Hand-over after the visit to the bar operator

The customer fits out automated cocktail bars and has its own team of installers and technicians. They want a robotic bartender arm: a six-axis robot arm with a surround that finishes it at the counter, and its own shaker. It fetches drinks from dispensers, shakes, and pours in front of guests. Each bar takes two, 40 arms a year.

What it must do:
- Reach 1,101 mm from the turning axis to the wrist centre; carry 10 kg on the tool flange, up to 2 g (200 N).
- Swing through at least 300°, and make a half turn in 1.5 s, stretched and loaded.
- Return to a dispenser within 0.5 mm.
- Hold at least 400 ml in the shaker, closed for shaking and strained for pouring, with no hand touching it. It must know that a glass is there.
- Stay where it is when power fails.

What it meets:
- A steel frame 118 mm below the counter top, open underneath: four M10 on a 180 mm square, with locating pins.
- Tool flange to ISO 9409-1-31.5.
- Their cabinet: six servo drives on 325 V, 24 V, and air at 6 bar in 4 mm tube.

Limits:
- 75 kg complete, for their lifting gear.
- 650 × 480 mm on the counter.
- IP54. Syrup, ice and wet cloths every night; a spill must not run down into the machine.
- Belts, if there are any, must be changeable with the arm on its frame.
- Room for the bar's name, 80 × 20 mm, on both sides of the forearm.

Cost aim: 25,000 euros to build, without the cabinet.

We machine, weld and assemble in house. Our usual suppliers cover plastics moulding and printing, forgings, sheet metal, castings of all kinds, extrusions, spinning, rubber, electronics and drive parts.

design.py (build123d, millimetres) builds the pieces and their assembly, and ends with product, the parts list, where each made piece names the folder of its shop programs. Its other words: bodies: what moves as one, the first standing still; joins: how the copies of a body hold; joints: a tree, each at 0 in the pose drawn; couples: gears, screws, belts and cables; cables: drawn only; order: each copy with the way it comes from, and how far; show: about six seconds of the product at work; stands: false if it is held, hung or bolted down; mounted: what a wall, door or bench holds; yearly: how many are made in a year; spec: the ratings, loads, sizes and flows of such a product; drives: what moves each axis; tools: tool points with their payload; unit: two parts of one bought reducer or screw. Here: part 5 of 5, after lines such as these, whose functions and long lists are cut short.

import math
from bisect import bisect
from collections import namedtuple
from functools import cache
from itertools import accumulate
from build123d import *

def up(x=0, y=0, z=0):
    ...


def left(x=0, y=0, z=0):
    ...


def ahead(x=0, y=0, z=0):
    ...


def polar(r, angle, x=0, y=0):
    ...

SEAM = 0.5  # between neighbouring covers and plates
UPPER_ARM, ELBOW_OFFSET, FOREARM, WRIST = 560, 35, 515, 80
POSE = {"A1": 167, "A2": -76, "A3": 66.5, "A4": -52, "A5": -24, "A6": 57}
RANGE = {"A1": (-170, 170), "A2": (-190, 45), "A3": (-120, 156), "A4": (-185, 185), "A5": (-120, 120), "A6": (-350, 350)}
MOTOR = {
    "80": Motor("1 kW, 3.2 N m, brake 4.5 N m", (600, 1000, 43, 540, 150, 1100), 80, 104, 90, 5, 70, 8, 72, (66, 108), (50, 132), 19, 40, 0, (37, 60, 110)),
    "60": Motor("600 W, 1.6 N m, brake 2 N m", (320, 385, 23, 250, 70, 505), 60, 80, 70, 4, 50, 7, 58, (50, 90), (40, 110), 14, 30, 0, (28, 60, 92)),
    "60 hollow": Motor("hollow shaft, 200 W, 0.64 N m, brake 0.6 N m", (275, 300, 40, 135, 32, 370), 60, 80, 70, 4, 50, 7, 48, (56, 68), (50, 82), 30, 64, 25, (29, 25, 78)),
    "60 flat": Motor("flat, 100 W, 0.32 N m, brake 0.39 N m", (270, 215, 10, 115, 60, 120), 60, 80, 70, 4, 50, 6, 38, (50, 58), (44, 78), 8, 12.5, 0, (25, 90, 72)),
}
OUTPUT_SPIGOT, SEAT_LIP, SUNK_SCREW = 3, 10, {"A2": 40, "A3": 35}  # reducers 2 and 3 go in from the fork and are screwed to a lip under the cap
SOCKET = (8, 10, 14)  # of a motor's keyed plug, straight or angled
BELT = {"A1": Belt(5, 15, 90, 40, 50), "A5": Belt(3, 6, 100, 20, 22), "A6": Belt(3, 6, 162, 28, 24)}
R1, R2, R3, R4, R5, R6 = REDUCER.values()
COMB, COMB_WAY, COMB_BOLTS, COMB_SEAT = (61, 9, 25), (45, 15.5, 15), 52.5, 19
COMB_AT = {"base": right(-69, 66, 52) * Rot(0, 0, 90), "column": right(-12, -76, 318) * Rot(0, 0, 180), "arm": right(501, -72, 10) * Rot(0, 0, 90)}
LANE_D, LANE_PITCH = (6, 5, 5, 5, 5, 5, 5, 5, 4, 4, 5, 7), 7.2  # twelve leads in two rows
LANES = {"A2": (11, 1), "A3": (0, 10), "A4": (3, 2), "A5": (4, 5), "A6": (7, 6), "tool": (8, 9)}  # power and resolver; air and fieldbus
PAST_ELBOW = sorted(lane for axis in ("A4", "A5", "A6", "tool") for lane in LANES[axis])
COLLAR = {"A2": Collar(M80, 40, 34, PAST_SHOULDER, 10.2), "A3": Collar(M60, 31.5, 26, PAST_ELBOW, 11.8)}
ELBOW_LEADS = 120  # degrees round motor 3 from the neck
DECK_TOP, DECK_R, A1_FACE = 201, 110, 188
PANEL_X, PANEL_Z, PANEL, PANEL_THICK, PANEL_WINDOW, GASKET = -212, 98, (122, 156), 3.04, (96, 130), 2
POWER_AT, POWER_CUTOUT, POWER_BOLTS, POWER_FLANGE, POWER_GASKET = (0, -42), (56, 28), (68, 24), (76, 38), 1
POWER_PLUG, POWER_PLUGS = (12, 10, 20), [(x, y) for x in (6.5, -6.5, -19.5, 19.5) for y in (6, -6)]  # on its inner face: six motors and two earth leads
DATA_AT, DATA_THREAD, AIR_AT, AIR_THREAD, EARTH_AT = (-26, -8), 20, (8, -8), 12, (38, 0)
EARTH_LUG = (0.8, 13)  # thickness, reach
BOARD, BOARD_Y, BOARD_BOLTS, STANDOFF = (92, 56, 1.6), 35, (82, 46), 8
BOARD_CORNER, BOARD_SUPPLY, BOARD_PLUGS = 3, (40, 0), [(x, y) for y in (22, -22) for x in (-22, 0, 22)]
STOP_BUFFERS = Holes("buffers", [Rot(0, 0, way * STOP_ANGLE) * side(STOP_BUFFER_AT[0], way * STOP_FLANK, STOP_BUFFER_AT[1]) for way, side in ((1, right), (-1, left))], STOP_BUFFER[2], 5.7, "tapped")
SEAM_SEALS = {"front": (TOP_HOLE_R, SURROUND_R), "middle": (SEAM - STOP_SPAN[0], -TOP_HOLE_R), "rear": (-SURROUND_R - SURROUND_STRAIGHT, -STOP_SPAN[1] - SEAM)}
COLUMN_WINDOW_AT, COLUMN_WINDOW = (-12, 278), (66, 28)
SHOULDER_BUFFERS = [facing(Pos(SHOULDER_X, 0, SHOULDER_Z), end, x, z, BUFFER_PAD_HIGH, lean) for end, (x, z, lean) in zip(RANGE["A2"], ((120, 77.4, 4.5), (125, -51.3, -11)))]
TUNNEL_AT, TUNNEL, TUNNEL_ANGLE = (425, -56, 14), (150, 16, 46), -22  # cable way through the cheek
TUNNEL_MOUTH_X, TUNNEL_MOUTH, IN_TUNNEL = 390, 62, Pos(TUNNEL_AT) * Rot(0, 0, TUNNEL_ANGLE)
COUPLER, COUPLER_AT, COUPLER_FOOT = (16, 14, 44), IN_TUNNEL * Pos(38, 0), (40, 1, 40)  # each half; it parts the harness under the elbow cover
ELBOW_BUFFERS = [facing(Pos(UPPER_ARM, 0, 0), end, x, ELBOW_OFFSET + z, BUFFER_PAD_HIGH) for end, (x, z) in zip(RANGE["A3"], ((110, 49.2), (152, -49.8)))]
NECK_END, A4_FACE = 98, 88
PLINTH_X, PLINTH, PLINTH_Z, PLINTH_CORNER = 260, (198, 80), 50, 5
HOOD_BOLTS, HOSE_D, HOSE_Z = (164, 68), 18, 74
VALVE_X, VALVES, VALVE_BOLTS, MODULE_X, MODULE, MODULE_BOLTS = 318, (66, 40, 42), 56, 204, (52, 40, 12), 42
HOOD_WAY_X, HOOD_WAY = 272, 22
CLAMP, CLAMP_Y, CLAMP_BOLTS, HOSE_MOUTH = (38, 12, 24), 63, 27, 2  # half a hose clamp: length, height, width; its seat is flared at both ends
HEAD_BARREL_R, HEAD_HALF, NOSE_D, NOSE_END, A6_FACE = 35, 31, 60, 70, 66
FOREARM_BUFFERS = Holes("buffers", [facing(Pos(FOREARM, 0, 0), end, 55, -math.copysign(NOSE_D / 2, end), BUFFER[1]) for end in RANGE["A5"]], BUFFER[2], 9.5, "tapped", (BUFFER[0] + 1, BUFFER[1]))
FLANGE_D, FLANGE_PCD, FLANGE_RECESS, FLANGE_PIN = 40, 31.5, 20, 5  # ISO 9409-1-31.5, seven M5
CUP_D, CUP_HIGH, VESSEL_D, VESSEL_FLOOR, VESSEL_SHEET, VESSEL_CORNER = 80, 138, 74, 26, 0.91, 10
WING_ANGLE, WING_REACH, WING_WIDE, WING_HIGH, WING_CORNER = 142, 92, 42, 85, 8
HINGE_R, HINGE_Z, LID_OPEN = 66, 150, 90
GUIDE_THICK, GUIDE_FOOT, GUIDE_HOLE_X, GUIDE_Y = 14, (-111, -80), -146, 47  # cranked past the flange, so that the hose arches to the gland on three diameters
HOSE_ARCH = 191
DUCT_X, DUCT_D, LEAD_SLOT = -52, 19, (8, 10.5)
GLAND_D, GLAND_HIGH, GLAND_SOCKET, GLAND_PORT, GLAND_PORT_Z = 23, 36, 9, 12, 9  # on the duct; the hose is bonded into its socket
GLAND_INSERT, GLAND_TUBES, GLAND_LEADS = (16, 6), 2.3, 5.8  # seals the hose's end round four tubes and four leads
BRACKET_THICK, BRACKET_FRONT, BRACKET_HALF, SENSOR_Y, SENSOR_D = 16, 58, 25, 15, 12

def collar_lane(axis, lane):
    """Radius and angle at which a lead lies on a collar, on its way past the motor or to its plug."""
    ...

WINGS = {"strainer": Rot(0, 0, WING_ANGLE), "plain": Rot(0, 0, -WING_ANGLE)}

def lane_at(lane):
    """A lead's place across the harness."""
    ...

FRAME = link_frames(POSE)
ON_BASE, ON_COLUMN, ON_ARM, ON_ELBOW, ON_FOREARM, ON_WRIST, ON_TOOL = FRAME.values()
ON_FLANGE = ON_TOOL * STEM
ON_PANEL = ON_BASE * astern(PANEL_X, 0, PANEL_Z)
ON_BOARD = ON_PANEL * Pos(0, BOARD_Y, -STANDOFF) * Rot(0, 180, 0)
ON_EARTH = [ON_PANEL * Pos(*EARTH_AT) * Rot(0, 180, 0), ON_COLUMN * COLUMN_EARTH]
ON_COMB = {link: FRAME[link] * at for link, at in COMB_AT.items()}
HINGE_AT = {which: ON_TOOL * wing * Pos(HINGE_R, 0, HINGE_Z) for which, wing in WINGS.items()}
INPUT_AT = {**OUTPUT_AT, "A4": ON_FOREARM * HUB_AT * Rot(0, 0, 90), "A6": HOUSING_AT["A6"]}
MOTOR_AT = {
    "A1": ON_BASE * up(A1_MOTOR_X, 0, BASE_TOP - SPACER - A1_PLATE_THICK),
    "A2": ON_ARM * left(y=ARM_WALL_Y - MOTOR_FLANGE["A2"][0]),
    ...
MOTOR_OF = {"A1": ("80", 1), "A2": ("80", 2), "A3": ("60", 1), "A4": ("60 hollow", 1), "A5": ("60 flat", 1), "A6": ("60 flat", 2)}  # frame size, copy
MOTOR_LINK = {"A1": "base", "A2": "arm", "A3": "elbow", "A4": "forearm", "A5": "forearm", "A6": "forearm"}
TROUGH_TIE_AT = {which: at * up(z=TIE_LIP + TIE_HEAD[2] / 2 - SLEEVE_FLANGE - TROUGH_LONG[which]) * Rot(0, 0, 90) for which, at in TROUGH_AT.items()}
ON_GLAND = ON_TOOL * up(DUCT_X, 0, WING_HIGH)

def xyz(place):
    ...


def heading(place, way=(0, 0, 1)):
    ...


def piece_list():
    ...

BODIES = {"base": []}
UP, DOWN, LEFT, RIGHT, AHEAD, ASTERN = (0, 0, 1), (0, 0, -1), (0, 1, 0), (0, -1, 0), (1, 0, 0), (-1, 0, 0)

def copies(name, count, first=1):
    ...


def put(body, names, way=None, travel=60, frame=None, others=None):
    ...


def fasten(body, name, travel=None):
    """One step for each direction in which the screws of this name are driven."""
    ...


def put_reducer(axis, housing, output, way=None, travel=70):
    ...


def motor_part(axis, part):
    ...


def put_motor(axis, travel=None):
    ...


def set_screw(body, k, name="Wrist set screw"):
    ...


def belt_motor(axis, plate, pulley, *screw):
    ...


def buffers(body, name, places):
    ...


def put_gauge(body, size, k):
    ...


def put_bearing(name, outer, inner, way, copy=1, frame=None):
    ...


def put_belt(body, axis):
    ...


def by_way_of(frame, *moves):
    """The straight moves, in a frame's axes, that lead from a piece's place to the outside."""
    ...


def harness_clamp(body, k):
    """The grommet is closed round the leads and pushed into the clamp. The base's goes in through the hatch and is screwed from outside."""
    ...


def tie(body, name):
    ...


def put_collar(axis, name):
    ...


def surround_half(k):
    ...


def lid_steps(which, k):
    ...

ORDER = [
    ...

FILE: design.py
    *buffers("column", "Shoulder buffer", SHOULDER_BUFFERS), *fasten("column", "Shoulder buffer screw"), put("arm", "Upper arm-1") | by_way_of(ON_ARM, (0, -OUTPUT_SPIGOT - SEAM, 0), (200, 0, 0)),
    *buffers("arm", "Elbow buffer", ELBOW_BUFFERS), *fasten("arm", "Elbow buffer screw"), put("arm", "Shoulder motor flange-1", RIGHT, 160), *fasten("arm", "A2 output screw"),
    # Clamp, carrier and bearing are slipped over the harness, which is laid through the empty barrel and along the arm
    put_motor("A2", 180), *fasten("arm", "A2 motor screw"), *put_collar("A2", "Shoulder"),
    put_bearing("A2", "arm", "column", RIGHT), {"group": "shoulder carrier", "steps": [put("column", "Shoulder carrier-1"), put("column", "Shoulder cable bush-1", RIGHT)]},
    put("column", "@shoulder carrier", RIGHT), *fasten("column", "A2 carrier screw"), *harness_clamp("column", 2), put("column", "Earth lug-2", RIGHT), put("column", "Earth screw-2", RIGHT),
    # The base is clamped, plugged and closed
    *harness_clamp("base", 1),
    {"group": "connector plate", "steps": [
        put("base", "Connector plate-1"), put("base", "Motor socket gasket-1", ASTERN), put("base", ["Motor socket-1", "Data socket-1", "Air inlet-1"], ASTERN), *fasten("base", "Motor socket screw"), put("base", "Earth lug-1", AHEAD), put("base", "Earth screw-1", AHEAD), put("base", "Earth nut-1", ASTERN),
        put("base", ["Data socket nut-1", "Air inlet nut-1", *copies("Standoff", 4)], AHEAD), put("base", "Resolver board-1", AHEAD), *fasten("base", "Board screw")]},
    put("base", "Connector gasket-1", ASTERN), put("base", "@connector plate", ASTERN), *fasten("base", "Connector plate screw"),
    put("base", "Hatch gasket-1", DOWN, 20), put("base", "Hatch-1", DOWN, 20), *fasten("base", "Hatch screw"),
    # Elbow and forearm roll
    put_reducer("A3", "arm", "elbow", RIGHT), *fasten("arm", "A3 reducer screw"), put("elbow", "Elbow housing-1", RIGHT, 130), put("elbow", "Elbow motor flange-1", RIGHT, 120), *fasten("elbow", "A3 output screw"),
    {"group": "roll reducer", "steps": [put_reducer("A4", "elbow", "forearm"), put("elbow", "Neck clamp-1", ASTERN, 20), *fasten("elbow", "A4 clamp screw")]},
    put("elbow", "@roll reducer", AHEAD, 80), *fasten("elbow", "A4 reducer screw"), put("elbow", "A4 lip seal-1", AHEAD), put("forearm", "Roll hub-1", AHEAD), *fasten("forearm", "A4 output screw"),
    put_motor("A4", 80), *fasten("forearm", "A4 motor screw"), put("forearm", "Roll cable sleeve-1", AHEAD, 180), *fasten("forearm", "A4 sleeve screw"),
    # The forearm's harness is fed in by hand through the empty barrel, its plugs one behind the other, and tied at both ends of A4
    tie("elbow", "Harness tie-1"), tie("forearm", "Harness tie-2"), put_motor("A3", 130), *fasten("elbow", "A3 motor screw"), *put_collar("A3", "Elbow"),
    put_bearing("A3", "elbow", "arm", RIGHT), put("arm", copies("Cheek dowel", 2), RIGHT), put("arm", "Elbow cheek-1", RIGHT), *fasten("arm", "Short cheek screw"), *fasten("arm", "Long cheek screw"),
    {"group": "elbow carrier", "steps": [put("arm", "Elbow carrier-1"), put("arm", "Elbow cable bush-1", RIGHT)]}, put("arm", "@elbow carrier", RIGHT), *fasten("arm", "A3 carrier screw"),
    put("arm", ["Coupler socket-1", "Coupler plug-1"], AHEAD, 70, ON_ARM * IN_TUNNEL), *fasten("arm", "Coupler screw"), *harness_clamp("arm", 3),
    put("forearm", "Forearm-1", AHEAD, 170), *fasten("forearm", "Forearm screw"),
    # Wrist
    {"group": "flange reducer", "steps": [put_reducer("A6", "wrist", "tool"), put("A6 input", "Mitre gear-2", ASTERN, 20, ON_WRIST), set_screw("A6 input", 6)]},
    {"group": "tool flange", "steps": [put("tool", "Tool flange-1"), put("tool", "Tool pin-1", UP, 20, ON_FLANGE)]},
    {"group": "wrist head", "steps": [
        put("wrist", "Wrist head-1"), put("wrist", "@flange reducer", AHEAD, 70), *fasten("wrist", "A6 reducer screw"), put("wrist", "A6 lip seal-1", AHEAD),
        put("tool", "@tool flange", UP, 30, ON_FLANGE), *fasten("tool", "A6 output screw"), put_reducer("A5", "wrist", "forearm", RIGHT), *fasten("wrist", "A5 reducer screw"), put("wrist", "A5 face seal-1", RIGHT)]},
    # The stub shaft stands with its collar on the anvil, and each bearing is pressed on by its inner ring
    {"group": "stub shaft", "steps": [
        put("A5 input", "Stub shaft-1"), put_bearing("Stub", "forearm", "A5 input", LEFT), put("forearm", "Centring sleeve-1", LEFT, 50), put_bearing("Stub", "forearm", "A5 input", LEFT, 2)]},
    *buffers("forearm", "Buffer", FOREARM_BUFFERS.places), put("forearm", "@wrist head", AHEAD, 90), put("forearm", copies("Wrist dowel", 2), RIGHT), put("forearm", "@stub shaft", RIGHT), *fasten("forearm", "A5 output screw"),
    put("A5 input", "Stub shaft pulley-1", RIGHT, 20, ON_FOREARM), set_screw("A5 input", 3),
    {"group": "bevel cartridge", "steps": [
        put("wrist", "Bevel cartridge-1"), put_bearing("Shaft", "wrist", "cross shaft", RIGHT), put_bearing("Shaft", "wrist", "cross shaft", LEFT, 2),
        put("cross shaft", "Cross shaft-1", LEFT, 50, ON_WRIST), put("cross shaft", "Mitre gear-1", RIGHT, 20, ON_WRIST), set_screw("cross shaft", 5)]},
    put("wrist", "@bevel cartridge", LEFT), *fasten("wrist", "Cartridge screw"), put_bearing("A5", "forearm", "wrist", LEFT), put("cross shaft", "Cross shaft pulley-1", LEFT, 20, ON_WRIST), set_screw("cross shaft", 4),
    # Each wrist motor is plugged at the mouth of its window and goes in tail first
    belt_motor("A6", "Wrist motor plate-2", "A6 motor pulley-1", 2), put("forearm", "@A6 motor set", LEFT, 90), put_belt("forearm", "A6"), *fasten("forearm", "A6 plate screw"),
    belt_motor("A5", "Wrist motor plate-1", "A5 motor pulley-1", 1), put("forearm", "@A5 motor set", RIGHT, 90), put_belt("forearm", "A5"), *fasten("forearm", "A5 plate screw"),
    # Covers
    put("column", "Column gasket-1", RIGHT), put("column", "Column cover-1", RIGHT), *fasten("column", "Column cover upper screw"), *fasten("column", "Column cover lower screw"), *fasten("column", "Blanking screw"),
    put("column", "Shoulder cap-1", LEFT), put("column", "Cap screw-1", LEFT), put_gauge("column", "middle", 1),
    put("arm", "Elbow gasket-1", RIGHT), put("arm", "Elbow cover-1", RIGHT), *fasten("arm", "Elbow cover screw"), put("arm", "Elbow cap-1", LEFT), put("arm", "Cap screw-2", LEFT), put_gauge("arm", "middle", 2),
    put_gauge("elbow", "short", 1), put_gauge("forearm", "short", 2), put("forearm", ["Valve block-1", "IO module-1"], UP), *fasten("forearm", "Valve block screw"), *fasten("forearm", "Module screw"),
    put("forearm", "Hood gasket-1", UP), put("forearm", "Valve hood-1", UP), *fasten("forearm", "Hood screw"), put("forearm", ["Hose grommet-1", "Exhaust valve-1"], ASTERN, 15),
    put("forearm", "Right belt gasket-1", RIGHT), put("forearm", "Right belt cover-1", RIGHT), *fasten("forearm", "Right cover screw"),
    put("forearm", ["Cable gasket-1", "Left belt gasket-1"], LEFT), put("forearm", "Cable cover-1", LEFT), *fasten("forearm", "Cable cover screw"), put("forearm", "Left belt cover-1", LEFT), *fasten("forearm", "Left cover screw"),
    put("forearm", ["Gauge plug-1", *copies("Threaded insert", 2)], LEFT), put("forearm", "Hose clamp-1", LEFT), put("forearm", "Hose clamp-2", LEFT), *fasten("forearm", "Hose clamp screw"),
    # Shaker
    put("tool", "Stem-1", UP, 20, ON_FLANGE), *fasten("tool", "Stem screw"),
    {"group": "shaker", "steps": [
        put("tool", "Shaker holder-1"), put("tool", "Stem block-1", UP), *fasten("tool", "Stem block screw"),
        *(put("tool", f"Lid actuator-{k}", UP, 100, others={f"{which} lid": [f"Lid actuator tongue-{k}"]}) for k, which in enumerate(WINGS, 1)), *fasten("tool", "Actuator screw"),
        put("tool", "Vessel-1", UP, 120), put("tool", "Hose gland-1", UP), put("tool", "Gland insert-1", UP), put("tool", "Sensor bracket-1", AHEAD), *fasten("tool", "Sensor bracket screw"),
        put("tool", copies("Sensor lead bush", 2), AHEAD), *(put("tool", [f"Cup sensor-{k}", f"Cup sensor face-{k}"], AHEAD) for k in (1, 2))]},
    put("tool", "@shaker", UP, 30, ON_FLANGE), put("tool", "Hose guide-1", LEFT), *fasten("tool", "Cross screw"), *fasten("tool", "Stem set screw"), put("tool", "Hose clamp-3", LEFT), *fasten("tool", "Hose guide screw"),
    *lid_steps("strainer", 1), *lid_steps("plain", 2),
    # Surround. Once it is closed, a bead of silicone seals its foot to the counter and runs up both seams of the wall
    put("base", copies("Tie spacer", 2), UP), surround_half(1), put("base", "@surround half 1", LEFT, 140), put("base", ["Front seam seal-1", "Middle seam seal-1", "Rear seam seal-1"], RIGHT, 20),
    surround_half(2), put("base", "@surround half 2", RIGHT, 140),
    *fasten("base", "Surround screw"),
    *(put("base", names) | {"path": [[0, 0, rise], [-50, 0, 0], [0, 0, 30], [-200, 0, 0]]} for names, rise in (("Tie gasket-1", 1), (copies("Tie washer", 2), 3), ("Tie plate-1", 0.3))), *fasten("base", "Tie plate screw"),
    {"group": "stop", "steps": [put("base", "Stop block-1"), *buffers("base", "Stop buffer", STOP_BUFFERS.places)]}, put("base", "@stop", UP, 50), *fasten("base", "Stop block screw"),
]

PRESSED = [
    ("A3 bearing outer ring-1", "Elbow housing-1"), ("A5 bearing inner ring-1", "Bevel cartridge-1"),
    ("A4 lip seal-1", "Elbow housing-1"), ("A6 lip seal-1", "Wrist head-1"), ("Column seal-1", "Column-1"), ("Column seal-2", "Column-1"), ("Gland insert-1", "Hose gland-1"), ("Tool pin-1", "Tool flange-1"),
    *((ring, "Stub shaft-1") for ring in copies("Stub bearing inner ring", 2)),
    *((dowel, "Base-1") for dowel in copies("Deck dowel", 2)), *((dowel, "Forearm-1") for dowel in copies("Wrist dowel", 2)),
    *((dowel, "Upper arm-1") for dowel in copies("Cheek dowel", 2)), *((ring, "Bevel cartridge-1") for ring in copies("Shaft bearing outer ring", 2)),
    *((bush, "Sensor bracket-1") for bush in copies("Sensor lead bush", 2)),
    *((insert, "Left belt cover-1") for insert in copies("Threaded insert", 2)),  # knurled and melted in
]
SNAPPED = [
    ("Shoulder cable bush-1", "Shoulder carrier-1"), ("Elbow cable bush-1", "Elbow carrier-1"), ("Lid seal-1", "Strainer lid-1"), ("Lid seal-2", "Plain lid-1"),
    ("Hose grommet-1", "Valve hood-1"), ("Exhaust valve-1", "Valve hood-1"), ("Gauge plug-1", "Left belt cover-1"), *zip(copies("Harness grommet", 3), copies("Harness clamp", 3)),
]
GLUED = [
    ("A2 bearing outer ring-1", "Upper arm-1"),  # retaining compound
    ("Vessel-1", "Shaker holder-1"), ("Hose gland-1", "Shaker holder-1"),  # food-grade epoxy, which fills the whole gap round the vessel and then plugs the vent
    *((f"{which.capitalize()} seam seal-1", "Surround top-1") for which in SEAM_SEALS),  # self-adhesive
]
TIED = [("Shoulder tie-1", "Shoulder lead collar-1"), ("Elbow tie-1", "Elbow lead collar-1"), ("Harness tie-1", "Neck clamp-1"), ("Harness tie-2", "Roll cable sleeve-1")]
WELDED = [(f"{piece}-{k}", f"Surround wall-{k}") for k in (1, 2) for piece in ("Surround top", "Surround lip", "Surround lug", "Tapped surround lug")]  # TIG, ground flush
WELDED += zip(copies("Surround upstand", 2), copies("Surround top", 2))  # a tight seam, in the bore


# ---- Joints and drives
def hinge(name, on, moves, place, **more):
    return {"name": name, "type": "hinge", "on": on, "moves": moves, "at": xyz(place), "axis": heading(place), **more}


AXES = {  # fixed link, moving link, axis; rated and peak torque in N m, degrees a second
    "A1": ("base", "column", ON_BASE * up(z=A1_FACE), 206, 395, 300),
    "A2": ("column", "arm", ON_ARM * left(), 290, 600, 225),
    "A3": ("arm", "elbow", ON_ELBOW * left(), 137, 230, 225),
    "A4": ("elbow", "forearm", ON_FOREARM * ahead(A4_FACE), 29, 50, 381),
    "A5": ("forearm", "wrist", ON_WRIST * left(), 24, 45, 311),
    "A6": ("wrist", "tool", ON_WRIST * ahead(A6_FACE), 10, 25, 492),
}
INPUT_LINK = {**MOTOR_LINK, "A6": "wrist"}
GEARING = {  # a motor that rides with the flexspline makes one turn more than the unit's ratio; the part on the moving link
    "A1": (-R1.ratio - 1, "housing"), "A2": (R2.ratio + 1, "output"), "A3": (R3.ratio + 1, "output"),
    "A4": (-R4.ratio - 1, "output"), "A5": (-R5.ratio - 1, "housing"), "A6": (-R6.ratio, "output"),
}


# ---- Harness: each lead is a run of corners (body, place) that is laid with round bends
def lead(d, finish, corners, bend=4):
    points, through = [place.position for _, place in corners], []
    ways = [(b - a).normalized() for a, b in zip(points, points[1:])]
    needs = [0, *(math.tan(math.radians(a.get_angle(b)) / 2) + 0.01 for a, b in zip(ways, ways[1:])), 0]
    fits = [((b - a).length - 0.5) / (p + q) for a, b, p, q in zip(points, points[1:], needs, needs[1:])]
    for k, (body, _) in enumerate(corners):
        reach = needs[k] * min(bend * d, *fits[max(k - 1, 0):k + 1])
        ends = [(-reach, ways[k - 1])] * (k > 0) + [(reach, way) for way in ways[k:k + 1]]
        through += [[body, [round(v, 2) for v in points[k] + way * along], [round(v, 4) for v in way]] for along, way in ends]
    return {"d": d, "finish": finish, "through": through}


def hanging(cable):
    """A loop in free air takes a joint's turn over a whole straight and bend."""
    points = cable["through"]
    return cable | {"through": [point for before, point in zip([points[0], *points], points) if point[0] == before[0]]}


def on(body, *points, frame=None):
    return [(body, (frame or FRAME[body]) * Pos(point)) for point in points]


def about_y(r, angle, y, x=0, z=0):
    along, high = polar(r, angle, x, z)
    return along, y, high


HARNESS_BEND, A1_RING, A4_RING = 21, 11.7, 7.4


def in_ring(r, lane, lanes, turn=0):
    """A lead's place when the two rows open into a ring."""
    return polar(r, turn + (1 if lane % 2 else -1) * (lanes.index(lane) // 2 + 0.5) * 360 / len(lanes))


def clamped(link, lane, *along):
    across, deep = lane_at(lane)
    return on(link, *((across, y, COMB_WAY[2] - deep) for y in along), frame=ON_COMB[link])


def trunk(lane, to):
    """The ways of one of twelve leads from the base's clamp to the link named: as far as the coupler, and on from it.

    Each joint has a clamp on both sides. Axes 1 and 4 twist the lead between them; at shoulder and elbow it lies in a loose bow across the motor's end.
    """
    (across, deep), lanes = lane_at(lane), range(len(LANE_D))
    foot, clamp = [(COMB_AT[link] * Pos(across, 0, COMB_WAY[2] - deep)).position for link in ("base", "column")]
    level = COLUMN_WINDOW_AT[1] + 2 + deep
    way = clamped("base", lane, 70, -18) + on("base", (*in_ring(A1_RING, lane, lanes), foot.Z))
    way += on("base", *((*in_ring(A1_RING, lane, lanes, POSE["A1"] * k / 4), 100 + 36 * k) for k in range(2)))
    way += on("column", *((*in_ring(A1_RING, lane, lanes, POSE["A1"] * (k / 4 - 1)), 100 + 36 * k) for k in range(2, 5)), (*in_ring(A1_RING, lane, lanes), level), (clamp.X, clamp.Y, level))
    r, angle = collar_lane("A2", lane)
    way += clamped("column", lane, -19) + on("column", (56 - 0.8 * across, deep - 107, 362 + 0.6 * across)) + on("arm", about_y(r, angle, deep - 108))
    if to == "arm":
        return [way]
    way += on("arm", about_y(r, angle, -40), about_y(70, 0.7 * angle, -38), (130, deep - 15, TUNNEL_AT[2] + across))
    way += on("arm", (-163, deep, across), (-COUPLER[0], deep, across), frame=ON_ARM * COUPLER_AT)
    r, angle = collar_lane("A3", lane)
    onward = on("arm", (COUPLER[0], deep, across), frame=ON_ARM * COUPLER_AT) + clamped("arm", lane, 10, -24 - 0.35 * across)
    onward += on("arm", (542 + 0.35 * across, deep - 96, 0.5 * across - 33), (591, deep - 96, 0.5 * across - 31)) + on("elbow", about_y(r, ELBOW_LEADS + angle, deep - 95))
    if to == "elbow":
        return [way, onward]
    y, z = in_ring(A4_RING, lane, PAST_ELBOW, 180)
    start, end = [(ON_FOREARM.inverse() * at).position.X for at in TROUGH_TIE_AT.values()]
    onward += on("elbow", about_y(r, ELBOW_LEADS + angle, -50), about_y(46 + z / 2, ELBOW_LEADS - 12 + 0.5 * angle, y), (start - 10, y, ELBOW_OFFSET + z), (start + 4, y, ELBOW_OFFSET + z))
    return [way, onward + on("forearm", ((start + end) / 2, *in_ring(A4_RING, lane, PAST_ELBOW, 180 - POSE["A4"] / 2)), (end - 4, y, z), (HOOD_WAY_X - 9 * (lane in LANES["A5"] + LANES["A6"]), y, z))]


def leads(d, finish, start, ways, end, bend=HARNESS_BEND):
    """A lead in as many lengths as it has ways."""
    return [lead(d, finish, start * (way is ways[0]) + way + end * (way is ways[-1]), bend / d) for way in ways]


def power_plug(k, out):
    x, y = POWER_PLUGS[k]
    return on("base", *((POWER_AT[0] + x, POWER_AT[1] + y, PANEL_THICK - POWER_PLUG[2] - z) for z in (0, out)), frame=ON_PANEL)

def motor_leads(axis, resolver):
    """From the motor socket or the resolver board to one of a motor's two plugs."""
    k, (r, angle, deep), link = list(MOTOR_OF).index(axis), MOTOR[MOTOR_OF[axis][0]].plugs, MOTOR_LINK[axis]
    side, d = 1 if resolver != (axis == "A3") else -1, LANE_D[LANES.get(axis, LANES["A2"])[resolver]]
    start = on("base", (*BOARD_PLUGS[k], BOARD[2]), (*BOARD_PLUGS[k], 28), frame=ON_BOARD) if resolver else power_plug(k, 16)
    (x, y), angled = polar(collar_lane(axis, LANES[axis][resolver])[0] if axis in COLLAR else r, side * angle), SOCKET[2] / 2 - deep
    end = {
        "A1": [(-42, y, -139.7), (x, y, -139.7), (x, y, -deep)], "A4": [(x + 8, 1.5 * y, -144), (x, y, -110), (x, y, -deep)],
        "A5": [(100, side * 33, -31), (62, side * 31, -31), (34, y, angled), (SOCKET[1] / 2, y, angled)], "A6": [(18, y, angled), (SOCKET[1] / 2, y, angled)]}.get(axis, [(x, y, -deep)])
    return leads(d, "green rubber" if resolver else "orange rubber", start, trunk(LANES[axis][resolver], link) if k else [[]], on(link, *end, frame=MOTOR_AT[axis]))


def earth_leads():
    """From the motor socket to the lug on the connector plate, and up the middle of axis 1 to the one on the column."""
    lugs = [on(link, (0, -EARTH_LUG[1] - 11, 2.2), (0, -EARTH_LUG[1], 2.2), frame=at) for link, at in zip(("base", "column"), ON_EARTH)]
    pins = [power_plug(k, 14) for k in (7, 6)]
    level = COLUMN_WINDOW_AT[1]
    rise = on("base", (-150, -60, 50), (-45, -60, 50), (0, 0, 70)) + on("column", (0, 0, level + 12), (15, -18, level + 10), (17, -50, level))
    return [lead(3, "#9ab520 rubber", way) for way in (pins[0] + on("base", (0, -34, 24), frame=ON_EARTH[0]) + lugs[0], pins[1] + rise + lugs[1])]


def tool_leads():
    air = on("base", (*AIR_AT, PANEL_THICK - 14), (*AIR_AT, -30), frame=ON_PANEL)
    signal = on("base", (*DATA_AT, PANEL_THICK - 12), (*DATA_AT, -24), frame=ON_PANEL)
    hose_y, valve_end = CLAMP_Y + CLAMP[1], VALVE_X - VALVES[0] / 2 + 10
    # The loop between clamp and guide is about 540 long, so that the wrist bends it on three diameters at least
    hose = on("forearm", (172, 0, HOSE_Z), (108, 0, HOSE_Z), (112, -84, 20), (205, -66, -66), (300, 10, -78), (385, 74, -52), *((FOREARM + x, hose_y, 0) for x in (-50, -12, 5, 50)), (608, 84, -187))
    hose += on("wrist", (26, 262, 17), (61, 164, 40)) + on("tool", *((GUIDE_HOLE_X, GUIDE_Y, WING_HIGH + z) for z in (-14, 5, 17, 27)), (-167, 58, HOSE_ARCH), (DUCT_X, 0, HOSE_ARCH))
    hose_end, foot, sensor = GLAND_HIGH - GLAND_SOCKET, BRACKET_THICK / 2 - WING_HIGH, CUP_D / 2 - DUCT_X
    return [
        *leads(4, "blue plastic", air, trunk(LANES["tool"][0], "forearm"), on("forearm", (HOOD_WAY_X + 3, 6, PLINTH_Z + 16), (valve_end, 10, PLINTH_Z + 16))),
        *leads(4, "grey rubber", signal, trunk(LANES["tool"][1], "forearm"), on("forearm", (HOOD_WAY_X, -5, PLINTH_Z + 9), (MODULE_X + MODULE[0] / 2 - 10, -10, PLINTH_Z + 9))),
        *(lead(1.5, f"{colour} plastic", on("base", *((DATA_AT[0] - 5, DATA_AT[1] - pin, z) for z in (PANEL_THICK - 12, -30 - pin)), frame=ON_PANEL) + on("base", *((BOARD_SUPPLY[0], pin, z) for z in (22 + pin, BOARD[2])), frame=ON_BOARD))
          for pin, colour in zip(range(5, -6, -2), ("red", "black", "white", "brown", "yellow", "green"))),
        *(lead(1.5, f"{colour} plastic", on("forearm", (MODULE_X + MODULE[0] / 2 - 10, -17, PLINTH_Z + z), (HOOD_WAY_X, -17, PLINTH_Z + z + 6), (valve_end, -17, PLINTH_Z + z + 8)))
          for z, colour in ((5, "black"), (7, "red"), (9, "red"), (11, "red"))),
        lead(3, "grey rubber", on("forearm", (MODULE_X, 0, PLINTH_Z + MODULE[2]), (MODULE_X, 0, HOSE_Z - 2), (172, 0, HOSE_Z - 3))),
        *(lead(4, "blue plastic", on("forearm", (valve_end + 1, 12 * side, HOSE_Z + up_by), (220, 4 * side, HOSE_Z + up_by), (172, 3 * side, HOSE_Z + up_by / 2))) for side in (1, -1) for up_by in (0, 8)),
        hanging(lead(HOSE_D, "#a9aba6 rubber", hose + on("tool", (0, 0, hose_end), frame=ON_GLAND), bend=9)),
        *(lead(4, "blue plastic", on("tool", (x, GLAND_TUBES * side, hose_end), (x, GLAND_TUBES * side, GLAND_PORT_Z - 2), (x, 25 * side, GLAND_PORT_Z - 2), frame=ON_GLAND), 3.2) for side in (1, -1) for x in (GLAND_TUBES, -GLAND_TUBES)),
        *(lead(2, "black rubber", on("tool", (GLAND_LEADS * side, 0, hose_end), (GLAND_LEADS * side, 1.5 * side, foot), (sensor, SENSOR_Y * side, foot), (BRACKET_FRONT - 10 - DUCT_X, SENSOR_Y * side, foot), frame=ON_GLAND)) for side in (1, -1)),
        *(lead(2, "black rubber", on("tool", (0, GLAND_LEADS * side, hose_end), (0, GLAND_LEADS * side, GLAND_PORT_Z + 2), (0, 25 * side, GLAND_PORT_Z + 2), frame=ON_GLAND), 3.2) for side in (1, -1)),
    ]


def go(seconds, lids=None, **angles):
    return {"move": {axis: angle - POSE[axis] for axis, angle in angles.items()} | (lids or {}), "seconds": seconds}


product = {
    "name": "Robotic bartender arm",
    "yearly": 40,  # arms built for bars, two to a bar
    "pieces": piece_list(),
    "bodies": BODIES,
    "joins": [[*pair, how] for how, pairs in (("press", PRESSED), ("snap", SNAPPED), ("glue", GLUED), ("weld", WELDED), ("tie", TIED)) for pair in pairs],
    "joints": [
        *(hinge(axis, *row[:3], range=[end - POSE[axis] for end in RANGE[axis]]) for axis, row in AXES.items()),
        *(hinge(f"{axis} input", INPUT_LINK[axis], f"{axis} input", INPUT_AT[axis]) for axis in AXES),
        hinge("cross shaft", "wrist", "cross shaft", ON_WRIST * left(y=HEAD_HALF)),
        *(hinge(f"{axis} motor", MOTOR_LINK[axis], f"{axis} motor", MOTOR_AT[axis]) for axis in BELT),
        *(hinge(f"{which} lid", "tool", f"{which} lid", HINGE_AT[which] * left(), range=[-LID_OPEN, 0]) for which in WINGS),  # the end switches let only one shut at a time
    ],
    "couples": [
        *({"follows": f"{axis} input", "drive": axis, "ratio": ratio, "between": [f"{axis} wave generator-1", f"{axis} reducer {part}-1"], "unit": True} for axis, (ratio, part) in GEARING.items()),
        {"follows": "A1 motor", "drive": "A1 input", "between": ["A1 motor pulley-1", "A1 input pulley-1"], "belt": "A1 belt-1"},
        {"follows": "A5 motor", "drive": "A5 input", "between": ["A5 motor pulley-1", "Stub shaft pulley-1"], "belt": "A5 belt-1"},
        {"follows": "cross shaft", "drive": "A6 input", "ratio": -1, "between": ["Mitre gear-1", "Mitre gear-2"]},
        {"follows": "A6 motor", "drive": "cross shaft", "between": ["A6 motor pulley-1", "Cross shaft pulley-1"], "belt": "A6 belt-1"},
    ],
    "drives": [
        *({"joint": axis, "by": [motor_part(axis, "stator"), motor_part(axis, "rotor")], "rated": rated, "peak": peak, "speed": speed, "brake": True} | ({"with": "A5"} if axis == "A6" else {}) for axis, (*_, rated, peak, speed) in AXES.items()),
        *({"joint": f"{which} lid", "by": [f"Lid actuator-{k}", f"Lid actuator tongue-{k}"], "rated": 2, "peak": 4, "speed": 180, "brake": False} for k, which in enumerate(WINGS, 1)),
    ],
    "tools": [{"on": "Tool flange-1", "at": xyz(ON_FLANGE), "payload_kg": 10}],
    # Supplies, all fused in the control cabinet, which is left out; its two-channel stop circuit takes torque off all six drives and drops the brakes.
    #   325 V link, six drives: motor socket -> orange lead -> each motor. A1, A2 16 A peak on 4 x 1 mm2, 7 across; A3 9 A on 4 x 0.75, 6 across; A4 to A6 4 A on 4 x 0.34, 5 across.
    #   24 V 3 A brake output: motor socket -> 2 x 0.25 mm2 in each orange lead -> each brake.
    #   Earth: motor socket -> earth screws on connector plate and column, and a core of each orange lead -> each motor case -> the link it is screwed to. Wrist head and shaker carry 24 V only.
    #   24 V 0.3 A and RS-422: data socket -> six wires -> resolver board -> green lead, 8 x 0.14 mm2, 5 across -> each resolver and winding sensor.
    #   24 V 0.5 A and fieldbus: data socket -> grey lead -> IO module -> valve coils, and through the hose to the cup sensors and lid switches.
    #   Air, 6 bar: air inlet -> blue tube -> valve block -> four tubes in the hose -> lid actuators. The valves exhaust through the check valve in the hood.
    # The leads are screened robot cable with thin-walled ETFE cores, rated for 450 degrees of twist each way in 0.5 m. Those beyond the upper arm pass the coupler in the elbow cheek.
    "cables": [*(length for axis in AXES for resolver in (False, True) for length in motor_leads(axis, resolver)), *earth_leads(), *tool_leads()],
    "order": ORDER,
    "show": [
        go(0.5, A2=-81, A3=68.5),  # press the dispenser
        go(1.3, {"plain lid": -LID_OPEN}, A1=57, A2=-106, A3=114, A4=0, A5=-36, A6=0),
        go(0.4, A3=128, A4=40, A5=0),  # shake
        go(0.5, A3=106, A4=-40, A5=-56),
        go(0.4, A3=114, A4=0, A5=-36),
        go(1.3, {"plain lid": 0}, A1=-48, A2=-42, A3=100, A5=-86),
        go(0.8, {"strainer lid": -LID_OPEN}),
        go(1, A6=150),  # strain into the cup
    ],
    "stands": False,
    "mounted": ["Base-1"],  # four M10 and two pins, on a frame under the counter that is open below the hatch
    "spec": {
        "grams": 60000,  # 54 kg of arm, and an estimated 6 kg of shaker, hood and surround
        "ip": 54,
        "mates": [["Tool flange-1", f"PCD {FLANGE_PCD}"]],
        "loads": [{"on": "Tool flange-1", "newtons": 200, "way": DOWN, "at": xyz(ON_FLANGE)}],  # the payload at 2 g
    },
}
